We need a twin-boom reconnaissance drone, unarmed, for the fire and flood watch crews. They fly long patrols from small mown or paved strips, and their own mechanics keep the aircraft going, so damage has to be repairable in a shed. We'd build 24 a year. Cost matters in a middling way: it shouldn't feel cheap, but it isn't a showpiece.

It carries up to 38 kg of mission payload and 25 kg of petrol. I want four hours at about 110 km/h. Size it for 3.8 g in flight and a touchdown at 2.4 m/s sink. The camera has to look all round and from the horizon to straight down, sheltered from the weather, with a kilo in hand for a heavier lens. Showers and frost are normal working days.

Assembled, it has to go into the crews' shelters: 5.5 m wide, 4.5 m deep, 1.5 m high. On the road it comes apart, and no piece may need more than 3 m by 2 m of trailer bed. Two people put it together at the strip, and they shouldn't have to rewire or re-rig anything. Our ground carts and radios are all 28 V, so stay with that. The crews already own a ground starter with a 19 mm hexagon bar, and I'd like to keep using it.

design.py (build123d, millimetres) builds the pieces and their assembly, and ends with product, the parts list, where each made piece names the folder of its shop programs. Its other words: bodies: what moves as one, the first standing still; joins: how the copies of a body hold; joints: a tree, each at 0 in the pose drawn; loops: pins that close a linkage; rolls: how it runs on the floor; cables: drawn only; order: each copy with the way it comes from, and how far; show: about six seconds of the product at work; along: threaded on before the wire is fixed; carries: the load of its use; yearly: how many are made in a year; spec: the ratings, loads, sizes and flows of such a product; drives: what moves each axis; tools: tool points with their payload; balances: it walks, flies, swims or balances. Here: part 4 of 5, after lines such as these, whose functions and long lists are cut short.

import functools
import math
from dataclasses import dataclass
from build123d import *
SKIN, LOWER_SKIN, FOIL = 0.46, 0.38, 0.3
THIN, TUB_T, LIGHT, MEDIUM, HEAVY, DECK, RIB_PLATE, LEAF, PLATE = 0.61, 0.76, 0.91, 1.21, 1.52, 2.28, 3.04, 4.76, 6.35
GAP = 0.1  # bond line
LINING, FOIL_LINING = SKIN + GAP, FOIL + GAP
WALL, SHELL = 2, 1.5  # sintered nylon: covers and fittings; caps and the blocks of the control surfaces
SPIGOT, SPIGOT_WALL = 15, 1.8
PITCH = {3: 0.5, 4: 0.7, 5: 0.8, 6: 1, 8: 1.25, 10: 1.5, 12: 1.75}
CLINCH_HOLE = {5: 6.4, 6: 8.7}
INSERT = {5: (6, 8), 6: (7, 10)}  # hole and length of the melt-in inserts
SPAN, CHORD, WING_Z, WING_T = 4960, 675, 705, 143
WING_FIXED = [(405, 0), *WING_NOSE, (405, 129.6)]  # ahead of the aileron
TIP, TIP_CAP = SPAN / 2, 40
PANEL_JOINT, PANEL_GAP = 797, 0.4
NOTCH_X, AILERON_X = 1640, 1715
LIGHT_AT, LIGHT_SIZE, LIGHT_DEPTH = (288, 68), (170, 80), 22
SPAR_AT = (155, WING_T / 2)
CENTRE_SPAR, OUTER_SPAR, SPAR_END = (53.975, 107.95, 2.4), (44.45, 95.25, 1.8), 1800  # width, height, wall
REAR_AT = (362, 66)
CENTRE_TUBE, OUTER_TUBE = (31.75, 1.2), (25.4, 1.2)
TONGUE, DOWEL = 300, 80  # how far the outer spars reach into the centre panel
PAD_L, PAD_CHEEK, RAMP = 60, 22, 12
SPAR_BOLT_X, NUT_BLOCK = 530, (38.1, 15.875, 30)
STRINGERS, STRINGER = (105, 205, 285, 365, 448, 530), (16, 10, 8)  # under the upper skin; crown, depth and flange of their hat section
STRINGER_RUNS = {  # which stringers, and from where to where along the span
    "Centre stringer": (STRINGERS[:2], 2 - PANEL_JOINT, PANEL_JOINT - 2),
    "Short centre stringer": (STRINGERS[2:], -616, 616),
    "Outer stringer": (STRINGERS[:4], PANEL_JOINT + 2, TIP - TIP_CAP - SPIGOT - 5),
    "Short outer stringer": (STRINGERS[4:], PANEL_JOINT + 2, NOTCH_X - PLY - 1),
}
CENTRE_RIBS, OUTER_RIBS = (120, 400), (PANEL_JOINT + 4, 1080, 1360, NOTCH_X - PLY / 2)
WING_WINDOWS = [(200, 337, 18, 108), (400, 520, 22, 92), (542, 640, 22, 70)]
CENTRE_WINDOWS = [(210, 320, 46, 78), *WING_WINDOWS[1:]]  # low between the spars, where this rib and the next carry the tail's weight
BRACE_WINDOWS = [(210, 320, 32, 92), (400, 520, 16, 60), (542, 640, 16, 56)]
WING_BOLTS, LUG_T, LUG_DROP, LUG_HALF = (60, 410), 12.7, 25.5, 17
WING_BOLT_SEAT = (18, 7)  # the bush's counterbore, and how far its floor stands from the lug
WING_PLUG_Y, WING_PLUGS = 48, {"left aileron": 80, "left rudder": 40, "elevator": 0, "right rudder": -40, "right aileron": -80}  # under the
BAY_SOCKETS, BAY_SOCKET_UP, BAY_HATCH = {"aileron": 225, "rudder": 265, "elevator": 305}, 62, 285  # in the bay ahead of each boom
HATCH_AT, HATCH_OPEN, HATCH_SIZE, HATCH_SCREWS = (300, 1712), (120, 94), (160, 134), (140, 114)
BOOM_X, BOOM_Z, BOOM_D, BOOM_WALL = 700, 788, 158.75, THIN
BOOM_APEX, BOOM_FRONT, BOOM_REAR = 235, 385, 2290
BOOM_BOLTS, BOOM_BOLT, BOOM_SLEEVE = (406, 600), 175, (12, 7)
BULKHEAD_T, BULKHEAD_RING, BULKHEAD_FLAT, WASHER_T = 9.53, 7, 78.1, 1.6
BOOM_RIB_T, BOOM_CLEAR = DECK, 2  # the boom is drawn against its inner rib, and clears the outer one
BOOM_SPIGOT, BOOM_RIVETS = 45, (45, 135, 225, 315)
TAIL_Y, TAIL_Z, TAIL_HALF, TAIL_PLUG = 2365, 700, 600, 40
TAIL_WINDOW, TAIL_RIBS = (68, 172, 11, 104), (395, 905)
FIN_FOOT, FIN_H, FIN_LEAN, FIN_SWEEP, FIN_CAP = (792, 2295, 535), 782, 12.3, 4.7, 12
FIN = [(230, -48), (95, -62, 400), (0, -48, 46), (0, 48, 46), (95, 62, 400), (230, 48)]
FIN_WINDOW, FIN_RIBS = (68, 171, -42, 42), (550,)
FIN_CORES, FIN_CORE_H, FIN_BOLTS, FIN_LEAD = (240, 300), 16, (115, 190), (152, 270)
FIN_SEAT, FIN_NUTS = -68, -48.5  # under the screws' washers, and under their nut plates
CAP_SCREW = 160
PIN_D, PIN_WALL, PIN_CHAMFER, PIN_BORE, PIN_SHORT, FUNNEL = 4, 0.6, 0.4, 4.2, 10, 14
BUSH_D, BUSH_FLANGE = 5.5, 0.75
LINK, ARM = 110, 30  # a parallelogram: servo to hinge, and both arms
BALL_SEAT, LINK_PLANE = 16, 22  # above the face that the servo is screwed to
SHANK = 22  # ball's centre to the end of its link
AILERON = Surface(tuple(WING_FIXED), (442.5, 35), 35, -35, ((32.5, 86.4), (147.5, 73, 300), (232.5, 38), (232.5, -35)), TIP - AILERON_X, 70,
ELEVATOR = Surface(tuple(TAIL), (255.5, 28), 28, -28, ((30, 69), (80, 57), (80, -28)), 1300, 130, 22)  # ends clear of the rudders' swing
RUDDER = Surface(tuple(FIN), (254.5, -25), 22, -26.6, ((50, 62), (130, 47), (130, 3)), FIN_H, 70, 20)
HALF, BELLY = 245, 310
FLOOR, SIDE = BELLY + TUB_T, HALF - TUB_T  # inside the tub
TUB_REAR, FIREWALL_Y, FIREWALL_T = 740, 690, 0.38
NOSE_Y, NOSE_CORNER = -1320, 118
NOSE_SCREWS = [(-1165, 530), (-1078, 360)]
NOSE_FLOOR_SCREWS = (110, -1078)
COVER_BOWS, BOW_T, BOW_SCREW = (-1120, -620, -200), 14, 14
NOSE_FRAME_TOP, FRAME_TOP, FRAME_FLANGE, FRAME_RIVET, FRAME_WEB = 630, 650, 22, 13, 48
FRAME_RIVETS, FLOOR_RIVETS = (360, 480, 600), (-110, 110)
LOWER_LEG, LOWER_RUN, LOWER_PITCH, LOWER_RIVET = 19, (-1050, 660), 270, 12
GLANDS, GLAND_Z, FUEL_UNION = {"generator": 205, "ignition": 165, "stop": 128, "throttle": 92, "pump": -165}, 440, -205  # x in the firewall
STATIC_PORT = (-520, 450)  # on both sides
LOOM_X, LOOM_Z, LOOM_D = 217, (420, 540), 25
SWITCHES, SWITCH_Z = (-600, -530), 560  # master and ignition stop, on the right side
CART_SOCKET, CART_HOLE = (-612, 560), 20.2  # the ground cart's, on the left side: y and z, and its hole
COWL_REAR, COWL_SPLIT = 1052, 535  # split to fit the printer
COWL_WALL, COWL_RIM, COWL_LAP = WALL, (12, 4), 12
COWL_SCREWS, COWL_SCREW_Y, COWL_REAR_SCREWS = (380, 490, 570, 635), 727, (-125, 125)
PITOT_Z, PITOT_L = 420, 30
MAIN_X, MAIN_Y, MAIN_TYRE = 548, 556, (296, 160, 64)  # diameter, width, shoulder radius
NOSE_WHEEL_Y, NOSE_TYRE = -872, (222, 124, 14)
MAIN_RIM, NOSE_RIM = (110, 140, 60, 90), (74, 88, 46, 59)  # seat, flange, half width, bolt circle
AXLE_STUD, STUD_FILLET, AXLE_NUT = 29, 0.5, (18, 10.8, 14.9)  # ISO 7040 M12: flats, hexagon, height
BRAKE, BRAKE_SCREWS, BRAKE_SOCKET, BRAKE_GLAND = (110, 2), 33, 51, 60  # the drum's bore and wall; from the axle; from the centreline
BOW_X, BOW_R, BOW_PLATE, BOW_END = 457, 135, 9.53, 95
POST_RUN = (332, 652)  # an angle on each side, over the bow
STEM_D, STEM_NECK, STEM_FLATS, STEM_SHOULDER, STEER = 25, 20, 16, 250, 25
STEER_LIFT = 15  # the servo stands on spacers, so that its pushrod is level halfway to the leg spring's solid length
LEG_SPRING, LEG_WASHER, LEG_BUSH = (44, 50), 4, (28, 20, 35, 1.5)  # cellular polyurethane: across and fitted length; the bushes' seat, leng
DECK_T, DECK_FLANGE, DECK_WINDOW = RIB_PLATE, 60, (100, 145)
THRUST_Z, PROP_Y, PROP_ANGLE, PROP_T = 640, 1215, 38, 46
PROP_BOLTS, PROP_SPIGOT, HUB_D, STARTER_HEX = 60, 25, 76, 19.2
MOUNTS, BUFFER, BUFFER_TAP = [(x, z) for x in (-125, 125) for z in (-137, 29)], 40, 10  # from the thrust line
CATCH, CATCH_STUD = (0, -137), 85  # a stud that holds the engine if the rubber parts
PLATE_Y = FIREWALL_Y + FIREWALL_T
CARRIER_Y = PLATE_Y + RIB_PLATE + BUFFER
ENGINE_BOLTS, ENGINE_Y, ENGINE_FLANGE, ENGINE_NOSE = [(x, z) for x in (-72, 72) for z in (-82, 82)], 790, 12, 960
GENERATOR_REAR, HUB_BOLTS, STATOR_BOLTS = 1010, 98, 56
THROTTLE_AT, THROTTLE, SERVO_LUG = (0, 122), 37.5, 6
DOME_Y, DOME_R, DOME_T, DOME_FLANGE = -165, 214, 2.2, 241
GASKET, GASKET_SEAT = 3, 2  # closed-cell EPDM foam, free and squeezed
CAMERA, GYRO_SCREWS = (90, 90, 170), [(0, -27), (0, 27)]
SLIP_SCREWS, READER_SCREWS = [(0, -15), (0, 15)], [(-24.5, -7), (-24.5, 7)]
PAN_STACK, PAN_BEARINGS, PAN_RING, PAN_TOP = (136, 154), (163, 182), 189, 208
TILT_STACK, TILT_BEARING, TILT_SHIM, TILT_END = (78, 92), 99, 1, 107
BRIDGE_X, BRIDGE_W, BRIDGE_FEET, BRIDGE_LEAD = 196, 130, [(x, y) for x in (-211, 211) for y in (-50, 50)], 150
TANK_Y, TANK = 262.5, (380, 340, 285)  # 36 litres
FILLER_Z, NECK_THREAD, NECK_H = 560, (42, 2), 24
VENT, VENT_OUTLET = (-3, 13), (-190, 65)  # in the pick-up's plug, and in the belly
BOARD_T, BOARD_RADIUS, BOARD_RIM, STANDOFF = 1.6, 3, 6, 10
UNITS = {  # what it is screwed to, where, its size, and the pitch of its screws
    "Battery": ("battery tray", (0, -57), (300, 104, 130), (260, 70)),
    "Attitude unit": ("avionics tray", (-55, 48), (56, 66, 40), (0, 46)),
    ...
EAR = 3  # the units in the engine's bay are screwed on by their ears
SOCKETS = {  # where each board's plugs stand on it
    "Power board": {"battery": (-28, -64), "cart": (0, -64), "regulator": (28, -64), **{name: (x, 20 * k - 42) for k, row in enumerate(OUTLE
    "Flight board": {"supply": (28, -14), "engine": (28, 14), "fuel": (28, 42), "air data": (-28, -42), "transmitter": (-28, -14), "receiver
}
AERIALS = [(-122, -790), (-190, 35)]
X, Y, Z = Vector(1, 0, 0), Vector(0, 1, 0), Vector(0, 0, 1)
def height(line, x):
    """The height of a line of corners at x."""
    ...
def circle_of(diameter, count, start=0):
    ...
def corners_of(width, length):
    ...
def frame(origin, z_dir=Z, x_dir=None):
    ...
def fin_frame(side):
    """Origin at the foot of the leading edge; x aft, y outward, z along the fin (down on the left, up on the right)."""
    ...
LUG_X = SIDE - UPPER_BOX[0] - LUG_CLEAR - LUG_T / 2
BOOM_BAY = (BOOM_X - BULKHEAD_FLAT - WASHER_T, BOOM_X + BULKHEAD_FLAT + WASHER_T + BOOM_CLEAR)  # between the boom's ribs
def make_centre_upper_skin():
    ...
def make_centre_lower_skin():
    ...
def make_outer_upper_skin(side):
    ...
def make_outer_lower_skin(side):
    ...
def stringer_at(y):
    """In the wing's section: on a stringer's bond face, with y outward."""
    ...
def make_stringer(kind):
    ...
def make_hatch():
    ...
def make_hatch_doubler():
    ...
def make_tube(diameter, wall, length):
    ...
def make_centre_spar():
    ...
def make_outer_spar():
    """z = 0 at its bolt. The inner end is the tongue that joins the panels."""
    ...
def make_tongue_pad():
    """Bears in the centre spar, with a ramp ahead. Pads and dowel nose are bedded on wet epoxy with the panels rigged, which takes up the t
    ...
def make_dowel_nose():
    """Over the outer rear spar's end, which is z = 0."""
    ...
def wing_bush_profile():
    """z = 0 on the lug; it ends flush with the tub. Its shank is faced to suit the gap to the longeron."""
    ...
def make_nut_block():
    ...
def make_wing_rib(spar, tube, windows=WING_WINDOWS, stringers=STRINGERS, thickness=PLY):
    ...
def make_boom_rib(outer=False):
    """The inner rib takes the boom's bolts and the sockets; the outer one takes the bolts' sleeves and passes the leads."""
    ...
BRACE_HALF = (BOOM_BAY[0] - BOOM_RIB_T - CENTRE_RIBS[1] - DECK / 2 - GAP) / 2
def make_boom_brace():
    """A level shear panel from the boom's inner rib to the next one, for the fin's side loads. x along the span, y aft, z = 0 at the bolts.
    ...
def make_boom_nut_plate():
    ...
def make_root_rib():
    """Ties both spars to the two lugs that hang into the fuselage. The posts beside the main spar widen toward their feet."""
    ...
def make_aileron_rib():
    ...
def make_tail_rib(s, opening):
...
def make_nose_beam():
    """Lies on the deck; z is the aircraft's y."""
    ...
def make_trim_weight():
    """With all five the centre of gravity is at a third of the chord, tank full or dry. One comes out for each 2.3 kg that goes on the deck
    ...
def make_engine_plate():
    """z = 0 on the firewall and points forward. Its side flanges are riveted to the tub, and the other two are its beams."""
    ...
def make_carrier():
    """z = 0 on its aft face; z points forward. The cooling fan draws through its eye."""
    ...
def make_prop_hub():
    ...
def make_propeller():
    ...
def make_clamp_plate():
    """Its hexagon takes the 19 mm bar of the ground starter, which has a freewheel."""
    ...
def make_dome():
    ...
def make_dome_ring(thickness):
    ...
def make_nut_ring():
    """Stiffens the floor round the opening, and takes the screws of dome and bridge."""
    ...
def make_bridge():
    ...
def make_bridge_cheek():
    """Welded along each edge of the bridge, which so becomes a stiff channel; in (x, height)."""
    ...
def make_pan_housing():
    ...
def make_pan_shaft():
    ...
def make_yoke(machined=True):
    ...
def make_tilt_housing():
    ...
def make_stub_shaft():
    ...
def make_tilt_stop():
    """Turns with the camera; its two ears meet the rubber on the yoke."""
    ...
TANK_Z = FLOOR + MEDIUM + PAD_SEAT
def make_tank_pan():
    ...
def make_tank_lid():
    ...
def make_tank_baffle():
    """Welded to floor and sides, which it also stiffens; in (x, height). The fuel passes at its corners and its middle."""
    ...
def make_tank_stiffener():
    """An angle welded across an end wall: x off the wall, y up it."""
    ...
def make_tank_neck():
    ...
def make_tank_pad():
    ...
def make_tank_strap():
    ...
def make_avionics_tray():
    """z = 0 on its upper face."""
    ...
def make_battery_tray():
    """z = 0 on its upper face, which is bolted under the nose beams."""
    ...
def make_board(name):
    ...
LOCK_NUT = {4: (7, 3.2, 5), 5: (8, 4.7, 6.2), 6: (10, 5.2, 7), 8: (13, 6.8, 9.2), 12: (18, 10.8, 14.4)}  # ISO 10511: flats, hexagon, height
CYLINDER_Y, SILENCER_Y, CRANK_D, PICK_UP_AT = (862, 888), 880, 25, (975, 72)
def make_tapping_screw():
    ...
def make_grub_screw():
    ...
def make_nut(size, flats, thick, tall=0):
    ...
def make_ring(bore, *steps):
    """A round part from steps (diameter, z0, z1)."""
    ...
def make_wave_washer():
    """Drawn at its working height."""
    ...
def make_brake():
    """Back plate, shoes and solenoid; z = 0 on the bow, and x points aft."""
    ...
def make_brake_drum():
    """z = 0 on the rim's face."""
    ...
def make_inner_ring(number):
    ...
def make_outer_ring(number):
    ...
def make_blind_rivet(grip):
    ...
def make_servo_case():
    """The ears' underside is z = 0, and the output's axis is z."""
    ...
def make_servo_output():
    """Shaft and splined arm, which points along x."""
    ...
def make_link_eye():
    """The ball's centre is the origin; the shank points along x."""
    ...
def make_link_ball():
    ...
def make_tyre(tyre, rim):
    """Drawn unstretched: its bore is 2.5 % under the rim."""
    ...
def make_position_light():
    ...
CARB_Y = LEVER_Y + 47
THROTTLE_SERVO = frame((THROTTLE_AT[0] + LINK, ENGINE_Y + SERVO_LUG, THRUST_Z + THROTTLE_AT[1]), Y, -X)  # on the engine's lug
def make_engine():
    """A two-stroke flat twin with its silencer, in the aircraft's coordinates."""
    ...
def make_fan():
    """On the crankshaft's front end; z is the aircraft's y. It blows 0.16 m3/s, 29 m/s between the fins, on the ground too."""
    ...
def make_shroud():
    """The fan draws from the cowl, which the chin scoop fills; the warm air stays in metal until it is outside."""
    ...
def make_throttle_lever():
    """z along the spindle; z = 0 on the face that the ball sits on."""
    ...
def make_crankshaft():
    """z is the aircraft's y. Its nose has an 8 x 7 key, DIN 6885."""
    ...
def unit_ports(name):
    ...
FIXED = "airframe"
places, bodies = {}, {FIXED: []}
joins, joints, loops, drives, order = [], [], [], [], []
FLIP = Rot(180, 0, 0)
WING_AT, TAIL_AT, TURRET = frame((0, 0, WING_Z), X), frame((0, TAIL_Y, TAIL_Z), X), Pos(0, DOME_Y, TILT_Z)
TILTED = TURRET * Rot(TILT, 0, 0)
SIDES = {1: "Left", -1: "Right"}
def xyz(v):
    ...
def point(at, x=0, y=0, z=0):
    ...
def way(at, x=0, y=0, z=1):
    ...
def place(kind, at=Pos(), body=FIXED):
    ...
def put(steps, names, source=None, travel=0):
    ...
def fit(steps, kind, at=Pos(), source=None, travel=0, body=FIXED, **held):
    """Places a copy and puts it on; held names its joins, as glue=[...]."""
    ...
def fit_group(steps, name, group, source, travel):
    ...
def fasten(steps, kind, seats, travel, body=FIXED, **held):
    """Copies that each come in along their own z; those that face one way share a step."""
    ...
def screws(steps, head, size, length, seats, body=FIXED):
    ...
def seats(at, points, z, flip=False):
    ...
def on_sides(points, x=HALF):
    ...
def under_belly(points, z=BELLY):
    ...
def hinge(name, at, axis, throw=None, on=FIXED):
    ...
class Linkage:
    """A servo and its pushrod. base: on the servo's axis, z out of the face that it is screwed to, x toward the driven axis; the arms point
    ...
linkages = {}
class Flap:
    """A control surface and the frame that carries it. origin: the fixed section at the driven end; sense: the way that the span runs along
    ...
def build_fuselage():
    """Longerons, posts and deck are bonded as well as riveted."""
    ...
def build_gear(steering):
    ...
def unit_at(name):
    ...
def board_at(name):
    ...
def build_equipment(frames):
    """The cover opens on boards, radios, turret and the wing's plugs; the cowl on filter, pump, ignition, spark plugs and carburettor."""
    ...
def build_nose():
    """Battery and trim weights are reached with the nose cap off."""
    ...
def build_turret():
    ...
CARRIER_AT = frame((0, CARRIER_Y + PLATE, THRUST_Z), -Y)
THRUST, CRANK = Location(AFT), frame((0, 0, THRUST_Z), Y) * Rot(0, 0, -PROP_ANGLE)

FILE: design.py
def build_engine():
    face = PLATE_Y + RIB_PLATE
    fasten(order, "Catch stud", seats(THRUST, [CATCH], FIREWALL_Y - LOCK_NUT[8][2] - 1 + CATCH_STUD), CATCH_STUD + 5)
    fasten(order, "Lock nut M8", seats(THRUST, [CATCH], FIREWALL_Y, True) + seats(THRUST, [CATCH], face), 80)
    fasten(order, "Engine spacer", seats(THRUST, [CATCH], face + LOCK_NUT[8][2]), 70)
    for at in seats(THRUST, MOUNTS, face):
        put(order, [place("Mount plate", at), place("Mount rubber", at), place("Mount plate", at * Pos(0, 0, BUFFER) * FLIP)], Y, 50)
    fasten(order, "Cap screw M8x10", seats(THRUST, MOUNTS, FIREWALL_Y, True), 80)
    fit(order, "Engine carrier", CARRIER_AT, Y, 50)
    screws(order, "Cap", 8, 14, seats(THRUST, MOUNTS, CARRIER_Y + PLATE))
    catch = face + LOCK_NUT[8][2] + SLEEVES["Engine spacer"][2]
    fasten(order, "Catch washer", seats(THRUST, [CATCH], catch), 20)
    fasten(order, "Lock nut M8", seats(THRUST, [CATCH], catch + 1.5), 20)
    unit, throttle = [], Linkage("throttle", THROTTLE_SERVO, THROTTLE, turn=180)
    engine = [place("Engine"), place("Crankshaft", CRANK, "propeller"), place("Cooling fan", CRANK, "propeller"), place("Cooling shroud")]
    put(unit, [*engine, place("Throttle lever", throttle.base * Pos(LINK, 0, BALL_SEAT) * Rot(0, 0, 90), "throttle")])
    for at in seats(THRUST, ENGINE_BOLTS, CARRIER_Y + PLATE):
        fit(unit, "Engine spacer", at, -Y, 50)
    throttle.fit_servo(unit)
    throttle.fit_rod(unit, Z, 70)
    throttle.connect(unit, Y)
    fit(unit, "Generator stator", THRUST, Y, 60)
    screws(unit, "Cap", 5, 20, seats(THRUST, circle_of(STATOR_BOLTS, 3), ENGINE_NOSE + 8))
    fit(unit, "Generator rotor", CRANK, Y, 60, "propeller")
    fasten(unit, "Crank washer", [CRANK * Pos(0, 0, GENERATOR_REAR)], 15, "propeller")
    screws(unit, "Cap", 10, 25, [CRANK * Pos(0, 0, GENERATOR_REAR + 2.5)], "propeller")
    fit(unit, "Propeller hub", CRANK, Y, 25, "propeller")
    screws(unit, "Cap", 8, 20, seats(CRANK, circle_of(HUB_BOLTS, 4, 45), GENERATOR_REAR + 8), "propeller")
    fasten(unit, "Crank pick-up", [Pos(0, PICK_UP_AT[0], THRUST_Z + PICK_UP_AT[1])], 20)
    fit_group(order, "power unit", unit, Y, 80)
    screws(order, "Cap", 8, 80, seats(THRUST, ENGINE_BOLTS, ENGINE_Y + ENGINE_FLANGE))
    fasten(order, "Lock nut M8", seats(THRUST, ENGINE_BOLTS, CARRIER_Y, True), 14)
    hinge("propeller", (0, ENGINE_NOSE, THRUST_Z), Y)
    drives.append({"joint": "propeller", "by": engine[:2], "rated": 30, "peak": 32, "speed": 30000})


def span_at(x):
    return WING_AT * Pos(0, 0, x)


def fit_stringers(steps, kind, side, ribs):
    stringers, start, end = STRINGER_RUNS[kind]
    seats = [span_at(side * (start + end) / 2) * stringer_at(y) for y in stringers]
    return [fit(steps, kind, at, way(at, 0, 1, 0), 30, glue=ribs) for at in seats]


def fit_lower_skin(steps, kind, hatches, ribs):
    group = []
    skin = fit(group, kind, WING_AT, glue=ribs)
    for at in hatches:
        fit(group, "Hatch doubler", at * Pos(0, 0, LOWER_SKIN + GAP), Z, 30, glue=[skin])
    fit_group(steps, kind.lower(), group, -Z, 60)
    return skin


def close_hatch(steps, at):
    fit(steps, "Hatch", at * FLIP, -Z, 10)
    screws(steps, "Button", 4, 6, seats(at, corners_of(*HATCH_SCREWS), -THIN, True))


def fit_connector(steps, at, sheet):
    fit(steps, "Wing plug", at, -way(at), 30)
    fasten(steps, "Plug nut", [at * Pos(0, 0, sheet)], 20)


BAY_HATCHES = [frame((side * BOOM_X, BAY_HATCH, WING_Z), Z, Y) for side in SIDES]
bay_sockets = {}


def build_centre_panel():
    """Its five leads are laid in, with their connectors, before the upper skin goes on."""
    steps, middle, metal, roots = [], [], [], []
    spar = fit(steps, "Centre spar", WING_AT * Pos(*SPAR_AT))
    inner, outer = BOOM_BAY[0] - BOOM_RIB_T, BOOM_BAY[1] + BOOM_RIB_T
    stations = [("Centre rib", CENTRE_RIBS[0], middle), ("Root rib", LUG_X, roots), ("Brace rib", CENTRE_RIBS[1], middle), ("Boom rib", inner + BOOM_RIB_T / 2, metal), ("Outer boom rib", outer - BOOM_RIB_T / 2, metal)]
    for side in SIDES:
        for kind, x, group in stations:
            group.append(fit(steps, kind, span_at(side * x), side * X, PANEL_JOINT - x + 10, glue=[spar]))
        brace = fit(steps, "Boom brace", Pos(side * (inner - BRACE_HALF), 0, BOOM_Z), Z, 70, glue=[middle[-1], metal[-2]])
        fit(steps, "Boom nut plate", span_at(side * (inner - LIGHT - PLATE / 2)), -side * X, 10, glue=[brace])
    fit(steps, "Centre rear spar", span_at(2 - PANEL_JOINT) * Pos(*REAR_AT), X, 2 * PANEL_JOINT, glue=middle + metal + roots)
    lower = fit_lower_skin(steps, "Centre lower skin", BAY_HATCHES, middle + metal)
    for name, x in WING_PLUGS.items():
        side = 1 if x > 0 else -1
        bay_sockets[name] = frame((side * inner, BAY_SOCKETS[name.split()[-1]], WING_Z + BAY_SOCKET_UP), side * X)
        fit_connector(steps, frame((x, WING_PLUG_Y, WING_Z + LOWER_SKIN), -Z), LOWER_SKIN)
        fit_connector(steps, bay_sockets[name], BOOM_RIB_T)
    stringers = fit_stringers(steps, "Centre stringer", 1, middle + metal) + fit_stringers(steps, "Short centre stringer", 1, middle)
    upper = fit(steps, "Centre upper skin", WING_AT, Z, WING_T + 10, glue=[*middle, *metal, *stringers, lower])
    fit(steps, "Cowl fairing", Pos(), Z, 120, glue=[upper])
    fit(steps, "Saddle", Pos(), -Y, 30, glue=[upper])
    fit_group(order, "centre panel", steps, Z, 120)
    lugs = on_sides([(y, UPPER_Z) for y in WING_BOLTS], LUG_X + LUG_T / 2)
    fasten(order, "Wing bush", lugs, 30)
    screws(order, "Cap", 10, 20, [at * Pos(0, 0, WING_BOLT_SEAT[1]) for at in lugs])


def build_fin(side, hand):
    steps, cores, bolts, flap = [], [], [], Flap("Rudder", hand, RUDDER, fin_frame(side), -side)
    spar, ribs = flap.build_frame(steps, f"{hand} fin spar", "Fin rib", FIN_RIBS)
    for u in FIN_CORES:
        core = []
        cores.append(fit(core, "Fin core", flap.at(u), glue=[spar]))
        fit(core, "Fin nut plate", flap.at(u) * Pos(0, FIN_NUTS, 0) * Rot(-90, 0, 0), way(flap.origin), 20, glue=cores[-1:])
        fit_group(steps, f"{hand.lower()} fin core at {u}", core, -flap.aft, 40)
        bolts += [flap.at(u) * Pos(v, FIN_SEAT, 0) * Rot(90, 0, 0) for v in FIN_BOLTS]
    skin = fit(steps, f"{hand} fin skin", flap.origin, flap.out, FIN_H, glue=[spar, *cores, *ribs])
    flap.hang(steps)
    fit(steps, "Fin cap", flap.at(FIN_H) * (FLIP if flap.sense > 0 else Pos()), flap.out, 25, glue=[skin])
    fit(steps, "Fin cap", flap.origin * (Pos() if flap.sense > 0 else FLIP), -flap.out, 25)
    outside = height(FIN[3:], CAP_SCREW)
    fasten(steps, "Tapping screw", [flap.at(FIN_CAP + SPIGOT / 2) * Pos(CAP_SCREW, outside + 0.4, 0) * Rot(-90, 0, 0)], 17)
    return steps, skin, way(flap.origin, 1, 0.25, 0).normalized(), bolts


def build_boom(side, hand):
    steps, axis = [], frame((side * BOOM_X, 0, BOOM_Z), Y)
    boom = fit(steps, "Boom", axis)
    fit(steps, "Boom strap", axis, -Z, 10, glue=[boom])
    for y in BOOM_BOLTS[::-1]:
        bulkhead = fit(steps, "Boom bulkhead", axis * Pos(0, 0, y), -Y, y - BOOM_FRONT + 10, glue=[boom])
        fasten(steps, "Washer M6", [frame((side * (BOOM_X - BULKHEAD_FLAT), y, BOOM_Z), -side * X)], 10, glue=[bulkhead])
    fit(steps, "Boom point", span_at(side * BOOM_X), -Y, 25, glue=[boom])
    end, (fin, skin, source, bolts) = [], build_fin(side, hand)
    fitting = fit(end, f"{hand} tail fitting", glue=[boom, skin])
    fasten(end, "Insert M6", under_belly([(x, TAIL_Y + v) for v, x in tail_screws() if x * side > 0], TAIL_Z + FOIL_LINING), 15, press=[fitting])
    fit_group(end, f"{hand.lower()} fin", fin, source, 300)
    fasten(end, "Washer M4", bolts, 20)
    screws(end, "Cap", 4, 25, [at * Pos(0, 0, 0.8) for at in bolts])
    fit_group(steps, f"{hand.lower()} tail end", end, Y, BOOM_SPIGOT + 10)
    fasten(steps, "Boom rivet", [axis * at for at in boom_rivets()], 10)
    return steps


def build_tail():
    """For transport, booms and tail are unplugged in the two bays and come off as one, after the outer panels."""
    steps, elevator = [], Flap("Elevator", "", ELEVATOR, TAIL_AT * Pos(0, 0, -ELEVATOR.length / 2), 1)
    spar, ribs = elevator.build_frame(steps, "Tailplane spar", "Tailplane rib", TAIL_RIBS)
    fit(steps, "Tailplane skin", TAIL_AT, X, 2 * TAIL_HALF + 10, glue=[spar, *ribs])
    elevator.hang(steps)
    for side, hand in SIDES.items():
        fit_group(steps, f"{hand.lower()} boom", build_boom(side, hand), side * X, 70)
    screws(steps, "Button", 6, 10, under_belly([(x, TAIL_Y + v) for v, x in tail_screws()], TAIL_Z))
    fit_group(order, "tail", steps, Y, CHORD - BOOM_APEX + 10)
    flats = on_sides([(y, BOOM_Z) for y in BOOM_BOLTS], BOOM_X + BULKHEAD_FLAT)
    fasten(order, "Boom sleeve", flats, 20)
    fasten(order, "Boom bolt", [at * Pos(0, 0, BOOM_SLEEVE[1]) for at in flats], BOOM_BOLT + 10)


def build_outer_panel(side, hand):
    steps, out, flap = [], side * X, Flap("Aileron", hand, AILERON, span_at(side * AILERON_X), side)
    at = span_at(side * SPAR_BOLT_X) * Pos(*SPAR_AT) * Rot(0, 0 if side > 0 else 180, 0)
    spar = fit(steps, "Outer spar", at)
    fit(steps, "Nut block", at * Pos(0, OUTER_SPAR[2] + GAP + (NUT_BLOCK[1] - OUTER_SPAR[1]) / 2, 0), -out, 100, glue=[spar])
    ribs = [fit(steps, "Closing rib" if x == OUTER_RIBS[-1] else "Outer rib", span_at(side * x), out, TIP - x, glue=[spar]) for x in OUTER_RIBS]
    dowel = frame((side * (PANEL_JOINT - DOWEL), REAR_AT[0], WING_Z + REAR_AT[1]), out)
    tube = fit(steps, "Outer rear spar", dowel, -out, NOTCH_X - PANEL_JOINT + 10, glue=ribs)
    fit(steps, "Dowel nose", dowel, -out, DOWEL, glue=[tube])
    for pad in (at * Pos(0, 0, z) * Rot(0, 0, turn) for z in (0, PANEL_JOINT - 4 - PAD_L / 2 - SPAR_BOLT_X) for turn in (0, 180)):
        fit(steps, "Tongue pad", pad, way(pad, 0, 1, 0), 25, glue=[spar])
    outer = []
    rear, short = flap.build_frame(outer, f"{hand} aileron spar", "Aileron rib")
    fit_group(steps, f"{hand.lower()} aileron frame", outer, out, TIP - NOTCH_X)
    joins.append([short[0], spar, "glue"])
    hatch = frame((side * HATCH_AT[1], HATCH_AT[0], WING_Z), Z, Y)
    lower = fit_lower_skin(steps, f"{hand} lower skin", [hatch], [*ribs, *short, rear])
    stringers = fit_stringers(steps, "Outer stringer", side, ribs + short) + fit_stringers(steps, "Short outer stringer", side, ribs[:-1])
    upper = fit(steps, f"{hand} upper skin", WING_AT, Z, WING_T + 10, glue=[*ribs, *short, *stringers, rear, lower])
    flap.hang(steps)
    fit(steps, "Groove floor", span_at(side * (NOTCH_X + GAP)) * Rot(0, 0 if side > 0 else 180, 0) * Pos(side * (CHORD + WING_FIXED[0][0] + GAP) / 2, AILERON.nose, (AILERON_X - NOTCH_X - 3) / 2), Y, 280, glue=[ribs[-1]])
    tip, light = [], span_at(side * TIP) * Pos(*LIGHT_AT) * Rot(0, 180 if side > 0 else 0, 0)
    name = fit(tip, f"{hand} tip cap", span_at(side * TIP))
    fit(tip, "Position light", light, out, 40)
    fasten(tip, "Tapping screw", seats(light, [(a - LIGHT_AT[0], 0) for a, _ in light_screws()], LIGHT_DEPTH - 3, True), 35)
    fit_group(steps, f"{hand.lower()} tip", tip, out, 25)
    joins.extend([name, skin, "glue"] for skin in (upper, lower))
    close_hatch(steps, hatch)
    fit_group(order, f"{hand.lower()} panel", steps, out, TONGUE + 10)
    fasten(order, "Cap screw M8x25", under_belly([(side * SPAR_BOLT_X, SPAR_AT[0])], WING_Z + SPAR_AT[1] - CENTRE_SPAR[1] / 2), 50)


def close_up():
    for at in BAY_HATCHES:
        close_hatch(order, at)
    fit(order, "Propeller", CRANK * Pos(0, 0, PROP_Y), Y, 30, "propeller")
    fit(order, "Clamp plate", CRANK * Pos(0, 0, PROP_Y + PROP_T / 2), Y, 10, "propeller")
    screws(order, "Cap", 6, 65, seats(CRANK, circle_of(PROP_BOLTS, 6), PROP_Y + PROP_T / 2 + PLATE), "propeller")
    rear = [frame((x, COWL_REAR, z), Y) for x, z in cowl_rear_screws()]
    for kind, path in (("Lower cowl", [[0, 30, 0], [0, 0, -200]]), ("Upper cowl", [[0, 0, COWL_LAP + 4], [0, 25, 0], [0, 0, 290]])):
        half, upper = [], kind == "Upper cowl"
        name, tabs = fit(half, kind), on_sides([(COWL_SCREW_Y, z) for z in COWL_SCREWS if (z > COWL_SPLIT) == upper], SIDE - 0.2)
        fasten(half, "Insert M5", tabs + [at * Pos(0, 0, -COWL_WALL - 0.2) for at in rear if not upper], 12, press=[name])
        order.extend([{"group": kind.lower(), "steps": half}, {"put": ["@" + kind.lower()], "path": path}])
    screws(order, "Button", 5, 8, on_sides([(COWL_SCREW_Y, z) for z in COWL_SCREWS]) + rear)
    for kind, z in (("Dome gasket", BELLY - GASKET), ("Dome", BELLY - GASKET_SEAT), ("Dome ring", BELLY - GASKET_SEAT - DOME_T - DECK)):
        fit(order, kind, Pos(0, DOME_Y, z), -Z, 240)
    screws(order, "Button", 5, 14, under_belly(dome_screws(DOME_Y), BELLY - GASKET_SEAT - DOME_T - DECK))
    nose = []
    name = fit(nose, "Nose cap")
    fit(nose, "Pitot probe", frame((0, NOSE_Y, PITOT_Z), Y), Y, 50, glue=[name])
    fit_group(order, "nose", nose, -Y, 260)
    lid = []
    cover = fit(lid, "Cover")
    fit(lid, "Cover seal", Pos(), -Z, 30, glue=[cover])
    for (y, z), kind in zip(cover_screws(), ("Front cover bow", "Cover bow", "Cover bow")):
        fit(lid, kind, Pos(0, y, z), -Z, 70, glue=[cover])
    fit_group(order, "cover", lid, Z, 40)
    floor = under_belly([(side * NOSE_FLOOR_SCREWS[0], NOSE_FLOOR_SCREWS[1]) for side in SIDES])
    fasten(order, "Tapping screw", on_sides([*NOSE_SCREWS, *cover_screws()]) + floor, 17)


frame_names, steering_link = build_fuselage()
build_gear(steering_link)
build_turret()
build_equipment(frame_names)
build_nose()
build_engine()
build_centre_panel()
build_tail()
for panel in SIDES.items():
    build_outer_panel(*panel)
close_up()


# ================================================================ wiring and hoses
# 28 V bus, 40 A at most: the generator (21 A) through its regulator, and the battery through its 40 A fuse and the master switch, both to the power board.
#   On the ground a cart can feed the power board through its socket and a 20 A fuse on the board, with the master switch off.
#   Its twelve outlets each have their own fuse, and carry 28 V and the CAN pair; every servo and brake has its driver inside, every servo its position sensor too.
#   CAN runs at 250 kbit/s as a star, terminated at its centre on the two boards; no branch is over 5 m.
#   each aileron, each rudder and the elevator 4 A: one servo (3 A at stall), through its own connectors under the leading edge and in the boom's bay
#   lamps 1 A: both position lights, on the fifth pin of the ailerons' connectors
#   steering 4 A, throttle 4 A: one servo each      brakes 4 A: both wheel brakes (1 A each)      payload 10 A: a spare outlet for equipment on the deck
#   radios 5 A: command receiver and video transmitter      flight 5 A: flight board
#   turret 15 A: turret drive, which feeds the pan motor (7 A peak) and its encoder, and through the slip ring the tilt motor (4 A peak), the resolver,
#     and a multicore through the left stub shaft: 28 V and zoom control for the camera, supply and both rates of the gyro. Video leaves by coax through the right one.
# 5 V, 0.5 A: the turret drive's converter, for gyro and pan encoder.
# 5 V, 1 A: the flight board's converter, for its controller, the attitude unit, the air data unit (pitot probe and both static ports) and the level probe.
#   The flight board switches fuel valve, pump and ignition unit at 28 V; they stay on while its controller resets.
#   The crank pick-up times the ignition unit, which gives the flight board the engine's speed. The stop switch grounds the ignition; the master switch cuts the battery.
#   The sparks return by an earth strap across the rubber mounts, from the crankcase to the ignition unit's case and the airframe.
# The engine is started from outside, at the clamp plate's hexagon, with the brakes on.
# Leads and hoses end at their sockets and nipples; their plugs, clips and ties are not drawn
cables = []
RED, BLACK, COAX, HOSE, BRAID = "red rubber", "black rubber", "#8a6a3a plastic", "#d8c050 plastic", "copper"
PLUG_H = 9  # top of the boards' sockets


def cable(diameter, finish, *corners, body=FIXED, last=None):
    """Straight runs between the corners, which are rounded to four diameters; last is the body at its far end."""
    corners = [Vector(c) for c in corners]
    legs = [(b - a).normalized() for a, b in zip(corners, corners[1:])]
    route = [(corners[0], legs[0])]
    for corner, before, after in zip(corners[1:], legs, legs[1:]):
        reach = max(4 * diameter * math.tan(math.radians(before.get_angle(after)) / 2), diameter)
        route += [(corner - before * reach, before), (corner + after * reach, after)]
    through = [[body, xyz(p), xyz(w)] for p, w in route] + [[last or body, xyz(corners[-1]), xyz(legs[-1])]]
    cables.append({"d": diameter, "finish": finish, "through": through})


def socket(board, name, z, shift=(0, 0)):
    """A board's socket, and the point at height z above it."""
    (x, y), (a, b) = SOCKETS[board][name], shift
    foot = point(board_at(board), x + a, y + b, BOARD_T + PLUG_H)
    return [foot, Vector(foot.X, foot.Y, z)]


def port(name, which, out, shift=(0, 0)):
    """A unit's socket, and the point so far out from it."""
    x, y, z = unit_ports(name)[which]
    return [point(unit_at(name), x + shift[0], y + shift[1], z + step) for step in (0, out)]


def rising(name, which, z, shift=(0, 0)):
    return port(name, which, z - port(name, which, 0)[0].Z, shift)


def servo_plug(name, out):
    return [linkages[name].socket(), linkages[name].socket(out)]


def loom(side, level, shift, front, rear):
    """A straight run through the frames' holes."""
    return [(side * LOOM_X + shift[0], y, LOOM_Z[level] + shift[1]) for y in (front, rear)]


def gland(name, rear, shift=0):
    """A straight run aft through the firewall."""
    return [(GLANDS[name] + shift, y, GLAND_Z) for y in (FIREWALL_Y - 60, rear)]


def terminal(which, pole, out):
    return [(38 + step - SIDE, SWITCHES[which], SWITCH_Z + 10 * pole) for step in (0, out)]


def wire_supply():
    power = functools.partial(socket, "Power board")
    cable(5, RED, *rising("Battery", 1, 570), (-150, -760, 570), *terminal(0, 1, 56)[::-1])
    cable(5, RED, *terminal(0, -1, 100), *power("battery", 550, (-3.6, 0))[::-1])
    cable(5, BLACK, *rising("Battery", 0, 562), (50, -1140, 562), (70, -1000, 500), *power("battery", 500, (3.6, 0))[::-1])
    cable(7, BLACK, *rising("Regulator", 1, 482), *power("regulator", 482)[::-1])
    cable(7, BLACK, *power("cart", CART_SOCKET[1]), (HALF - 24, *CART_SOCKET))
    cable(6, BLACK, *rising("Regulator", 0, 492), (182, -980, 492), (182, -660, 492), *loom(1, 0, (-3, 4), -500, 490), *gland("generator", 800), (200, 860, 530), (180, 963, 540), (75, 963, 565), (25, ENGINE_NOSE + 3, THRUST_Z - 25))
    cable(4, BLACK, *power("flight", 385), *socket("Flight board", "supply", 385)[::-1])
    cable(3, BLACK, *power("radios", 440, (0, 2)), *rising("Command receiver", 0, 440, (3, 0))[::-1])
    cable(3, BLACK, *power("radios", 460, (0, -2)), *rising("Video transmitter", 1, 460, (3, 0))[::-1])
    plug, turn = servo_plug("steering", 25)
    cable(4, BLACK, *power("steering", 425), (122, -660, 425), (122, turn.Y, 425), (122, turn.Y, turn.Z), turn, plug)
    plug, turn = servo_plug("throttle", 45)
    cable(3, BLACK, *power("throttle", 546), *loom(1, 1, (-5, 0), -470, 480), *gland("throttle", 726), (GLANDS["throttle"], 726, 720), turn - Z * 27, turn, plug)
    for side in SIDES:  # each brake's lead is clipped under the bow
        x, y, end = side * BRAKE_GLAND, MAIN_Y + BRAKE_SOCKET, BOW_X - 16
        under = [(x, MAIN_Y, 282), (side * 300, MAIN_Y + 20, 296), (side * 385, y - 16, 274), (side * 425, y - 6, 215), (side * (end - 28), y, MAIN_Z), (side * end, y, MAIN_Z)]
        cable(3, BLACK, *power("brakes", 525 + 3 * side, (0, 2 * side)), *loom(1, 1, (3, 4 * side), -470, 480), (x, MAIN_Y, 490), *under)


def wire_avionics():
    flight = functools.partial(socket, "Flight board")
    cable(3, BLACK, *flight("air data", 395), *rising("Air data unit", 1, 395)[::-1])
    cable(3, BLACK, *flight("transmitter", 425), *rising("Video transmitter", 1, 425, (-1, 4))[::-1])
    cable(3, BLACK, *flight("receiver", 415), *rising("Command receiver", 0, 415, (-1, -4))[::-1])
    cable(3, BLACK, *flight("attitude", 402), *rising("Attitude unit", 1, 402)[::-1])
    (x0, y0), (x1, y1) = AERIALS
    cable(3, COAX, (x0, y0, BELLY + 16), (x0, y0, 430), *rising("Video transmitter", 0, 430, (-3, 0))[::-1])
    cable(3, COAX, (x1, y1, BELLY + 16), (x1, y1, 470), (x1, -380, 470), *rising("Command receiver", 1, 470)[::-1])
    ahead = NOSE_Y + PITOT_L + 18
    cable(4, "clear", (0, NOSE_Y + PITOT_L, PITOT_Z), (0, ahead, PITOT_Z), (-178, ahead, 480), (-178, -900, 480), *rising("Air data unit", 0, 480, (0, -4))[::-1])
    y, z = STATIC_PORT
    for side in SIDES:  # joined at the unit, so that a sideslip cancels out
        cable(4, "clear", (side * (HALF - 20), y, z), (side * 25 - 55, y, z), *rising("Air data unit", 0, z, (side * 3, 2))[::-1])


def wire_turret():
    at = lambda *corners: [point(TURRET, *c) for c in corners]
    top, lead = PAN_TOP + DECK + 34, TILT_STACK[1] + 2.8
    cable(6, BLACK, *socket("Power board", "turret", 530), (70, -500, 530), *rising("Turret drive", 0, 530)[::-1])
    cable(4, BLACK, *rising("Turret drive", 1, 515, (3, 3)), *at((BRIDGE_LEAD, 0, 275), (BRIDGE_LEAD, 0, PAN_STACK[1] + 4), (32.8, 0, PAN_STACK[1] + 4)))
    cable(3, BLACK, *rising("Turret drive", 1, 545, (-3, 3)), *at((READER_SCREWS[0][0], 0, 305), (READER_SCREWS[0][0], 0, PAN_TOP)))
    cable(5, BLACK, *rising("Turret drive", 1, 525, (0, -3)), *at((3, 0, 285), (3, 0, top)))
    cable(3, COAX, *at((-4, -3, top), (-4, -3, 270)), *rising("Video transmitter", 0, 510, (3, 0))[::-1])
    for side in SIDES:  # tilt motor and resolver
        cable(3, BLACK, *at((side * 3, 2, PAN_RING + 5), (side * 3, 2, 103), (side * 50, 4, 103), (side * 50, 4, 72), (side * 82, 4, 72), (side * lead, 50, 40), (side * lead, 50, 0), (side * lead, 22.8, 0)), body="pan")
    for side, diameter, finish in ((-1, 3, COAX), (1, 4, BLACK)):  # video and multicore; each twists in its hollow stub shaft
        corners = (2.5, -3, PAN_RING + 5), (2.5, -3, 104), (48, -4, 104), (48, -4, 72), (128, -4, 72), (128, 0, 0), (CAMERA[0] / 2 - 3, 0, 0)
        cable(diameter, finish, *at(*((side * x, y, z) for x, y, z in corners)), body="pan", last="tilt")
    cable(2, BLACK, *(point(TILTED, x, 0, z) for x, z in ((18, 57), (30, 57), (30, CAMERA[1] / 2))), body="tilt")  # the gyro joins the multicore in the camera's case


def wire_engine():
    flight, probe = functools.partial(socket, "Flight board"), TANK_Z + TANK[2] + NECK_H
    ignition = functools.partial(port, "Ignition unit")
    cable(4, BLACK, *flight("engine", 412), (90, -520, 412), (90, -474, 412), *loom(1, 0, (2, -5), -462, 470), *gland("ignition", 755), (196, 765, 520), *ignition(0, 34, (4, 0))[::-1])
    for pole in (-1, 1):
        cable(2, RED, *terminal(1, pole, 25), *loom(-1, 0, (2 * pole, 6), -460, 520 + 3 * pole), (100, 520 + 3 * pole, 426), *gland("stop", 775 + 3 * pole, 1.1 * pole), (203, 780 + 3 * pole, 510), *ignition(0, 48 + 3 * pole, (-3, 2 * pole))[::-1])
    y, up = PICK_UP_AT
    cable(3, BLACK, (0, y, THRUST_Z + up + 14), (0, y, THRUST_Z + up + 36), (170, 930, THRUST_Z + up), (200, 800, THRUST_Z + 60), *ignition(1, 30, (0, 4))[::-1])
    (right, left), cap = CYLINDER_Y, THRUST_Z - 11
    cable(5, RED, *ignition(1, 80, (-3, -2)), (189, left, 575), (189, left, cap))
    cable(5, RED, *ignition(1, 64, (3, -2)), (197, 805, 522), (-189, 805, 522), (-189, right, 560), (-189, right, cap))
    ear, (x, z) = point(unit_at("Ignition unit"), 7, -UNITS["Ignition unit"][3][1] / 2, EAR), ENGINE_BOLTS[2]
    lug = Vector(x - 10, ENGINE_Y + ENGINE_FLANGE, THRUST_Z + z)
    cable(4, BRAID, ear, ear + Y * 30, (160, 750, ear.Z), (140, lug.Y + 34, 545), lug + Y * 34, lug)  # earth strap; its eyes lie under the unit's screw and an engine bolt
    lead = lambda k: [*flight("fuel", 480 + 6 * k, (3 * k - 3, 0)), (-175, -490, 480 + 6 * k), (6 * k - 196, -455, 420), *loom(-1, 0, (5 * k - 2, -3), -440, 480)]
    (x, z), (_, length, high) = UNITS["Fuel valve"][1:3]
    cable(2.5, BLACK, *lead(0), (x, FIREWALL_Y - high / 2, 500), (x, FIREWALL_Y - high / 2, z - length / 2))
    (x, z), (width, *_) = UNITS["Fuel pump"][1:3]
    cable(3, BLACK, *lead(1), *gland("pump", 726), (GLANDS["pump"], 726, z), (x + width / 2, 726, z))
    cable(2.5, BLACK, *flight("fuel", 595, (3, 0)), (-130, -380, 595), (-130, 20, 595), (-130, 60, 686), (10, TANK_Y, 686), (10, TANK_Y, probe + 18))
    cable(6, HOSE, (-10, TANK_Y, probe + 22), (-10, TANK_Y, probe + 48), (-140, 540, probe + 48), *port("Fuel valve", 1, 60)[::-1])
    (a, b), (x, y) = VENT, VENT_OUTLET
    cable(6, HOSE, (a, TANK_Y + b, probe + 22), (a, TANK_Y + b, probe + 68), (x, 180, probe + 68), (x, y, probe + 68), (x, y, BELLY + 24))  # vent and overflow, looped above the tank
    cable(6, HOSE, *port("Fuel valve", 0, 36), (FUEL_UNION, 620, GLAND_Z), (FUEL_UNION, PLATE_Y - 28, GLAND_Z))
    cable(6, HOSE, (FUEL_UNION, PLATE_Y + 18, GLAND_Z), (FUEL_UNION, 775, GLAND_Z), *port("Fuel pump", 0, 30)[::-1])  # aft of the firewall the hoses wear fire sleeves
    cable(6, HOSE, *port("Fuel pump", 1, 30), *port("Fuel filter", 0, 34)[::-1])
    inlet = THRUST_Z + THROTTLE_AT[1] - 8
    cable(6, HOSE, *port("Fuel filter", 1, 60), (-190, CARB_Y - 30, inlet - 20), (-100, CARB_Y, inlet), (-36, CARB_Y, inlet))

def wire_wing():
    """Each lead parts under the leading edge and in the boom's bay, so that wing, outer panels and tail come off as wired units."""
    y, under = WING_PLUG_Y, WING_Z + 9
    for k, (name, x) in enumerate(WING_PLUGS.items()):
        level, bay = 560 + 7 * k, bay_sockets[name]
        cable(4.5, BLACK, *socket("Power board", name, level), (x, -380, level), (x, -40, 620), (x, y, 620), (x, y, WING_Z + LOWER_SKIN - 10))
        cable(4.5, BLACK, (x, y, WING_Z + LOWER_SKIN + 13), (x, y, 745), (x, y + 40, 745), (x, y + 64, under), (x, y + 146, under), (x, *xyz(bay.position)[1:]), point(bay, z=-13))
    leave = lambda name, out, shift=0: [point(bay_sockets[name], shift, 0, 2 + step) for step in (0, out)]
    for side, hand in SIDES.items():
        aileron, rudder = f"{hand.lower()} aileron", f"{hand.lower()} rudder"
        plug, turn = servo_plug(aileron, 36)
        cable(4, BLACK, *leave(aileron, 70, -2), (side * 750, 259, 785), (turn.X, 259, 785), turn, plug)
        light = (LIGHT_AT[0], WING_Z + LIGHT_AT[1])
        cable(2.5, RED, *leave(aileron, 66, 2), (side * 750, 250, light[1]), (side * (TIP - 200), 250, light[1]), (side * (TIP - 120), *light), (side * (TIP - LIGHT_DEPTH - 10), *light))
        fin, (v, u) = lambda v, w, u: point(fin_frame(side), v, w, -side * u), FIN_LEAD
        boom = [(side * 680, 330, 815), (side * 680, BOOM_REAR, 815)]
        cable(4, BLACK, *leave(rudder, 60), *boom, (side * 670, 2345, 800), (side * 646, 2405, 780), fin(v, -95, u), fin(v, -20, u), fin(v, -20, 195), *servo_plug(rudder, 40)[::-1])
    plug, turn = servo_plug("elevator", 36)
    cable(4, BLACK, *leave("elevator", 80), (-700, 350, 825), (-700, BOOM_REAR - 30, 825), (-665, 2345, 810), (-630, 2420, 790), (-570, turn.Y, 780), (turn.X, turn.Y, 780), turn, plug)


for wire in (wire_supply, wire_avionics, wire_turret, wire_engine, wire_wing):
    wire()

# ================================================================ the product
GREY, DARK, GROOVE, RUBBER = "#a4a4a4 paint", "#484848 paint", "#5a5a5a paint", "black rubber"
SHEET, BAR, STRONG, STAINLESS, STEEL, NYLON = "aluminium 5052-H32", "aluminium 6061-T6", "aluminium 7075-T6", "stainless steel 304", "structural steel S355", "PA12"
SERVO = "aviation servo 28 V, brushless, 6 N m continuous, 18 N m stall, CAN, IP67"
ENGINE = "fan-cooled two-stroke petrol motor, flat twin, 340 cc, 16 kW at 5000 rpm, with carburettor, silencer and cooling shroud"
GENERATOR = "generator 28 V 600 W with drive flange"
MOUNT = "oil-proof chloroprene engine mount 40 x 40, 70 Shore A, 240 N/mm, M8 tapped 8 deep at both ends"
PAN_DRIVE, TILT_DRIVE = "frameless torque motor 70 x 18 with side leads, bore 40, 1.25 N m", "frameless torque motor 50 x 14 with side leads, bore 26, 0.42 N m"
SLIP_RING = "capsule slip ring 22 mm, 18 circuits, 5 A"


def made(material, finish, **more):
    return {"material": material, "finish": finish, **more}


def thread(size, start, end, male=False, pitch=None):
    return {"male": male, "d": size, "pitch": pitch or PITCH[size], "from": xyz(start), "to": xyz(end)}


def tapped(size, points, mouth, bottom, at=Pos()):
    return [thread(size, point(at, x, y, mouth), point(at, x, y, bottom)) for x, y in points]


def unit(name, material, finish, grams, threads=()):
    return {"bought": name, "material": material, "finish": finish, "grams": grams, **({"threads": threads} if threads else {})}


def rivet(length):
    return {**unit(f"dome-head blind rivet 3.2 x {length} with its mandrel", "aluminium AlMg3.5", GREY, 0.3), "set": True}


def cased(kind, name, finish, grams):
    base, *_, pitch = UNITS[kind]
    return unit(name, "aluminium", finish, grams, [] if base == "engine plate" else tapped(4, corners_of(*pitch), 0, 9))


def copies(kind, piece):
    return [at * piece for at in places[kind]]


if __name__ == "__main__":
    assembly = Compound(children=[
        *copies("Tub", make_tub()),  # Tub
        *copies("Lower longeron", make_angle(LOWER_RUN, LOWER_RIVETS)),  # Lower longeron
        *copies("Gear post", make_angle(POST_RUN, FRAME_RIVETS)),  # Gear post
        *copies("Upper longeron", make_upper_longeron()),  # Upper longeron
        *copies("Nose frame", make_frame(NOSE_FRAME_TOP)),  # Nose frame
        *copies("Frame", make_frame(FRAME_TOP)),  # Frame
        *copies("Firewall", make_firewall()),  # Firewall
        *copies("Firewall seal", make_firewall_seal()),  # Firewall seal
        *copies("Cover", make_cover()),  # Cover
        *copies("Front cover bow", make_cover_bow(COVER_BOWS[0])),  # Front cover bow
        *copies("Cover bow", make_cover_bow(COVER_BOWS[1])),  # Cover bow
        *copies("Nose cap", make_nose_cap()),  # Nose cap
        *copies("Upper cowl", make_upper_cowl()),  # Upper cowl
        *copies("Lower cowl", make_lower_cowl()),  # Lower cowl
        *copies("Cowl fairing", make_cowl_fairing()),  # Cowl fairing
        *copies("Saddle", make_saddle()),  # Saddle
        *copies("Centre upper skin", make_centre_upper_skin()),  # Centre upper skin
        *copies("Centre lower skin", make_centre_lower_skin()),  # Centre lower skin
        *copies("Centre stringer", make_stringer("Centre stringer")),  # Centre stringer
        *copies("Short centre stringer", make_stringer("Short centre stringer")),  # Short centre stringer
        *copies("Outer stringer", make_stringer("Outer stringer")),  # Outer stringer
        *copies("Short outer stringer", make_stringer("Short outer stringer")),  # Short outer stringer
        *copies("Centre spar", make_centre_spar()),  # Centre spar
        *copies("Outer spar", make_outer_spar()),  # Outer spar
        *copies("Nut block", make_nut_block()),  # Nut block
        *copies("Tongue pad", make_tongue_pad()),  # Tongue pad
        *copies("Centre rear spar", make_tube(*CENTRE_TUBE, 2 * PANEL_JOINT - 4)),  # Centre rear spar
        *copies("Outer rear spar", make_tube(*OUTER_TUBE, NOTCH_X - PANEL_JOINT + DOWEL)),  # Outer rear spar
        *copies("Dowel nose", make_dowel_nose()),  # Dowel nose
        *copies("Centre rib", make_wing_rib(CENTRE_SPAR, CENTRE_TUBE, CENTRE_WINDOWS, thickness=DECK)),  # Centre rib
        *copies("Brace rib", make_wing_rib(CENTRE_SPAR, CENTRE_TUBE, BRACE_WINDOWS, thickness=DECK)),  # Brace rib
        *copies("Outer rib", make_wing_rib(OUTER_SPAR, OUTER_TUBE)),  # Outer rib
        *copies("Closing rib", make_wing_rib(OUTER_SPAR, OUTER_TUBE, WING_WINDOWS[:1], STRINGERS[:4])),  # Closing rib
        *copies("Aileron rib", make_aileron_rib()),  # Aileron rib
        *copies("Boom rib", make_boom_rib()),  # Boom rib
        *copies("Outer boom rib", make_boom_rib(outer=True)),  # Outer boom rib
        *copies("Boom brace", make_boom_brace()),  # Boom brace
        *copies("Boom nut plate", make_boom_nut_plate()),  # Boom nut plate
        *copies("Root rib", make_root_rib()),  # Root rib
        *copies("Wing bush", make_turned(wing_bush_profile())),  # Wing bush
        *copies("Hatch", make_hatch()),  # Hatch
        *copies("Hatch doubler", make_hatch_doubler()),  # Hatch doubler
        *copies("Groove floor", make_groove_floor()),  # Groove floor
        *copies("Left upper skin", make_outer_upper_skin(1)),  # Left upper skin
        *copies("Left lower skin", make_outer_lower_skin(1)),  # Left lower skin
        *copies("Left aileron spar", make_aileron_spar(1)),  # Left aileron spar
        *copies("Left tip cap", make_tip_cap(-1)),  # Left tip cap
        *copies("Left aileron horn block", make_end_block(AILERON, 1, horn=True)),  # Left aileron horn block
        *copies("Left aileron end block", make_end_block(AILERON, -1)),  # Left aileron end block
        *copies("Left fin spar", make_fin_spar(-1)),  # Left fin spar
        *copies("Left fin skin", make_fin_skin(-1)),  # Left fin skin
        *copies("Left tail fitting", make_tail_fitting(1)),  # Left tail fitting
        *copies("Left rudder horn block", make_end_block(RUDDER, -1, horn=True)),  # Left rudder horn block
        *copies("Left rudder end block", make_end_block(RUDDER, 1)),  # Left rudder end block
        *copies("Right upper skin", make_outer_upper_skin(-1)),  # Right upper skin
        *copies("Right lower skin", make_outer_lower_skin(-1)),  # Right lower skin
        *copies("Right aileron spar", make_aileron_spar(-1)),  # Right aileron spar
        *copies("Right tip cap", make_tip_cap(1)),  # Right tip cap
        *copies("Right aileron horn block", make_end_block(AILERON, -1, horn=True)),  # Right aileron horn block
        *copies("Right aileron end block", make_end_block(AILERON, 1)),  # Right aileron end block
        *copies("Right fin spar", make_fin_spar(1)),  # Right fin spar
        *copies("Right fin skin", make_fin_skin(1)),  # Right fin skin
        *copies("Right tail fitting", make_tail_fitting(-1)),  # Right tail fitting
        *copies("Right rudder horn block", make_end_block(RUDDER, 1, horn=True)),  # Right rudder horn block
        *copies("Right rudder end block", make_end_block(RUDDER, -1)),  # Right rudder end block
        *copies("Elevator horn block", make_end_block(ELEVATOR, 1, horn=True)),  # Elevator horn block
        *copies("Elevator end block", make_end_block(ELEVATOR, -1)),  # Elevator end block
        *copies("Aileron middle block", make_middle_block(AILERON)),  # Aileron middle block
        *copies("Aileron nose skin", make_surface_nose(AILERON)),  # Aileron nose skin
        *copies("Aileron back skin", make_surface_back(AILERON)),  # Aileron back skin
        *copies("Aileron hinge pin", make_hinge_pin(AILERON)),  # Aileron hinge pin
        *copies("Elevator middle block", make_middle_block(ELEVATOR)),  # Elevator middle block
        *copies("Elevator nose skin", make_surface_nose(ELEVATOR)),  # Elevator nose skin
        *copies("Elevator back skin", make_surface_back(ELEVATOR)),  # Elevator back skin
        *copies("Elevator hinge pin", make_hinge_pin(ELEVATOR)),  # Elevator hinge pin
        *copies("Rudder middle block", make_middle_block(RUDDER)),  # Rudder middle block
        *copies("Rudder nose skin", make_surface_nose(RUDDER)),  # Rudder nose skin
        *copies("Rudder back skin", make_surface_back(RUDDER)),  # Rudder back skin
        *copies("Rudder hinge pin", make_hinge_pin(RUDDER)),  # Rudder hinge pin
        *copies("Servo leaf", make_servo_leaf()),  # Servo leaf
        *copies("Hinge leaf", make_hinge_leaf()),  # Hinge leaf
        *copies("Tailplane spar", make_tailplane_spar()),  # Tailplane spar
        *copies("Tailplane skin", make_tailplane_skin()),  # Tailplane skin
        *copies("Tailplane rib", make_tail_rib(ELEVATOR, TAIL_WINDOW)),  # Tailplane rib
        *copies("Fin rib", make_tail_rib(RUDDER, FIN_WINDOW)),  # Fin rib
        *copies("Fin core", make_fin_core()),  # Fin core
        *copies("Fin nut plate", make_fin_nut_plate()),  # Fin nut plate
        *copies("Fin cap", make_fin_cap()),  # Fin cap
        *copies("Boom", make_boom()),  # Boom
        *copies("Boom strap", make_boom_strap()),  # Boom strap
        *copies("Boom bulkhead", make_boom_bulkhead()),  # Boom bulkhead
        *copies("Boom point", make_boom_point()),  # Boom point
        *copies("Boom sleeve", make_turned(boom_sleeve_profile())),  # Boom sleeve
        *copies("Main bearing spacer", make_sleeve("Main bearing spacer")),  # Main bearing spacer
        *copies("Nose bearing spacer", make_sleeve("Nose bearing spacer")),  # Nose bearing spacer
        *copies("Nose axle collar", make_sleeve("Nose axle collar")),  # Nose axle collar
        *copies("Pan bearing spacer", make_sleeve("Pan bearing spacer")),  # Pan bearing spacer
        *copies("Engine spacer", make_sleeve("Engine spacer")),  # Engine spacer
        *copies("Gear beam sleeve", make_sleeve("Gear beam sleeve")),  # Gear beam sleeve
        *copies("Nose beam sleeve", make_sleeve("Nose beam sleeve")),  # Nose beam sleeve
        *copies("Gear bow", make_gear_bow()),  # Gear bow
        *copies("Gear beam", make_gear_beam()),  # Gear beam
        *copies("Main rim", make_rim(MAIN_RIM)),  # Main rim
        *copies("Hub cap", make_hub_cap()),  # Hub cap
        *copies("Nose rim", make_rim(NOSE_RIM)),  # Nose rim
        *copies("Main axle", make_main_axle()),  # Main axle
        *copies("Main axle collar", make_turned(main_collar_profile())),  # Main axle collar
        *copies("Nose axle", make_nose_axle()),  # Nose axle
        *copies("Nose fork", make_nose_fork()),  # Nose fork
        *copies("Nose stem", make_nose_stem()),  # Nose stem
        *copies("Steering arm", make_steering_arm()),  # Steering arm
        *copies("Nose post", make_nose_post()),  # Nose post
        *copies("Post doubler", make_post_doubler()),  # Post doubler
        *copies("Nose deck", make_nose_deck()),  # Nose deck
        *copies("Nose beam", make_nose_beam()),  # Nose beam
        *copies("Trim weight", make_trim_weight()),  # Trim weight
        *copies("Engine plate", make_engine_plate()),  # Engine plate
        *copies("Engine carrier", make_carrier()),  # Engine carrier
        *copies("Propeller hub", make_prop_hub()),  # Propeller hub
        *copies("Propeller", make_propeller()),  # Propeller
        *copies("Clamp plate", make_clamp_plate()),  # Clamp plate
        *copies("Dome", make_dome()),  # Dome
        *copies("Dome ring", make_dome_ring(DECK)),  # Dome ring
        *copies("Dome gasket", make_dome_ring(GASKET)),  # Dome gasket
        *copies("Dome nut ring", make_nut_ring()),  # Dome nut ring
        *copies("Turret bridge", make_bridge()),  # Turret bridge
        *copies("Bridge cheek", make_bridge_cheek()),  # Bridge cheek
        *copies("Pan housing", make_pan_housing()),  # Pan housing
        *copies("Pan shaft", make_pan_shaft()),  # Pan shaft
        *copies("Yoke", make_yoke()),  # Yoke
        *copies("Tilt housing", make_tilt_housing()),  # Tilt housing
        *copies("Stub shaft", make_stub_shaft()),  # Stub shaft
        *copies("Tilt stop", make_tilt_stop()),  # Tilt stop
        *copies("Tank pan", make_tank_pan()),  # Tank pan
        *copies("Tank lid", make_tank_lid()),  # Tank lid
        *copies("Tank baffle", make_tank_baffle()),  # Tank baffle
        *copies("Tank stiffener", make_tank_stiffener()),  # Tank stiffener
        *copies("Tank neck", make_tank_neck()),  # Tank neck
        *copies("Tank pad", make_tank_pad()),  # Tank pad
        *copies("Tank strap", make_tank_strap()),  # Tank strap
        *copies("Battery tray", make_battery_tray()),  # Battery tray
        *copies("Avionics tray", make_avionics_tray()),  # Avionics tray
        *copies("Power board", make_board("Power board")),  # Power board
        *copies("Flight board", make_board("Flight board")),  # Flight board
        *copies("Servo case", make_servo_case()),  # Servo case
        *copies("Servo output", make_servo_output()),  # Servo output
        *copies("Servo spacer", make_ring(4.3, (8, 0, STEER_LIFT))),  # Servo spacer
        *copies("Ball link eye", make_link_eye()),  # Ball link eye
        *copies("Ball link ball", make_link_ball()),  # Ball link ball
        *copies("Pushrod", make_ring(0, (4, 2 * (SHANK - 12) - LINK, 0))),  # Pushrod
        *copies("Nut M3", make_nut(3, 5.5, 2.4)),  # Nut M3
        *copies("Nut M4", make_nut(4, 7, 3.2)),  # Nut M4
        *copies("Lock nut M4", make_nut(4, *LOCK_NUT[4])),  # Lock nut M4
        *copies("Lock nut M5", make_nut(5, *LOCK_NUT[5])),  # Lock nut M5
        *copies("Lock nut M6", make_nut(6, *LOCK_NUT[6])),  # Lock nut M6
        *copies("Lock nut M8", make_nut(8, *LOCK_NUT[8])),  # Lock nut M8
        *copies("Lock nut M12", make_nut(12, *LOCK_NUT[12])),  # Lock nut M12
        *copies("Axle nut", make_nut(12, *AXLE_NUT)),  # Axle nut
        *copies("Panel nut", make_nut(12, 18, 6)),  # Panel nut
        *copies("Gland nut", make_nut(12, 15, 2.8)),  # Gland nut
        *copies("Plug nut", make_nut(16, 19, 3)),  # Plug nut
        *copies("Socket nut", make_nut(20, 26, 4)),  # Socket nut
        *copies("Shaft nut", make_ring(20, (32, 0, 6))),  # Shaft nut
        *copies("Washer M10", make_ring(10.5, (20, 0, 2))),  # Washer M10
        *copies("Washer M12", make_ring(13, (24, 0, 2.5))),  # Washer M12
        *copies("Washer M24", make_ring(25, (44, 0, LEG_WASHER))),  # Washer M24
        *copies("Shim ring", make_ring(20, (23.9, 0, TILT_SHIM))),  # Shim ring
        *copies("Wave washer", make_wave_washer()),  # Wave washer
        *copies("Crank washer", make_ring(10.5, (30, 0, 2.5))),  # Crank washer
        *copies("Grub screw", make_grub_screw()),  # Grub screw
        *copies("Tapping screw", make_tapping_screw()),  # Tapping screw
        *copies("Insert M5", make_ring(5, (INSERT[5][0], -INSERT[5][1], 0))),  # Insert M5
        *copies("Insert M6", make_ring(6, (INSERT[6][0], -INSERT[6][1], 0))),  # Insert M6
        *copies("Clinch nut M5", make_ring(5, (8.7, 0, 2), (CLINCH_HOLE[5], -0.9, 0))),  # Clinch nut M5
        *copies("Clinch nut M6", make_ring(6, (11, 0, 4), (CLINCH_HOLE[6], -0.9, 0))),  # Clinch nut M6
        *copies("Frame rivet", make_blind_rivet(TUB_T + MEDIUM)),  # Frame rivet
        *copies("Firewall rivet", make_blind_rivet(TUB_T + FIREWALL_T)),  # Firewall rivet
        *copies("Engine plate rivet", make_blind_rivet(TUB_T + FIREWALL_T + RIB_PLATE)),  # Engine plate rivet
        *copies("Deck rivet", make_blind_rivet(TUB_T + DECK_T)),  # Deck rivet
        *copies("Longeron rivet", make_blind_rivet(TUB_T + HEAVY)),  # Longeron rivet
        *copies("Boom rivet", make_blind_rivet(BOOM_WALL + GAP + WALL)),  # Boom rivet
        *copies("Hinge bush", make_ring(PIN_D + 0.05, (9.5, 0, BUSH_FLANGE), (BUSH_D, BUSH_FLANGE - 4, 0))),  # Hinge bush
        *copies("Leg bush", make_ring(STEM_D + 0.03, (LEG_BUSH[2], 0, LEG_BUSH[3]), (LEG_BUSH[0], -LEG_BUSH[1], 0))),  # Leg bush
        *copies("Leg spring", make_ring(STEM_D + 2, (LEG_SPRING[0], 0, LEG_SPRING[1]))),  # Leg spring
        *copies("Bearing 6003 inner ring", make_inner_ring("6003")),  # Bearing 6003 inner ring
        *copies("Bearing 6003 outer ring", make_outer_ring("6003")),  # Bearing 6003 outer ring
        *copies("Bearing 6805 inner ring", make_inner_ring("6805")),  # Bearing 6805 inner ring
        *copies("Bearing 6805 outer ring", make_outer_ring("6805")),  # Bearing 6805 outer ring
        *copies("Bearing 6802 inner ring", make_inner_ring("6802")),  # Bearing 6802 inner ring
        *copies("Bearing 6802 outer ring", make_outer_ring("6802")),  # Bearing 6802 outer ring
        *copies("Main tyre", make_tyre(MAIN_TYRE, MAIN_RIM)),  # Main tyre
        *copies("Nose tyre", make_tyre(NOSE_TYRE, NOSE_RIM)),  # Nose tyre
        *copies("Brake", make_brake()),  # Brake
        *copies("Brake drum", make_brake_drum()),  # Brake drum
        *copies("Position light", make_position_light()),  # Position light
        *copies("Engine", make_engine()),  # Engine
        *copies("Crankshaft", make_crankshaft()),  # Crankshaft
        *copies("Cooling fan", make_fan()),  # Cooling fan
        *copies("Cooling shroud", make_shroud()),  # Cooling shroud
        *copies("Throttle lever", make_throttle_lever()),  # Throttle lever
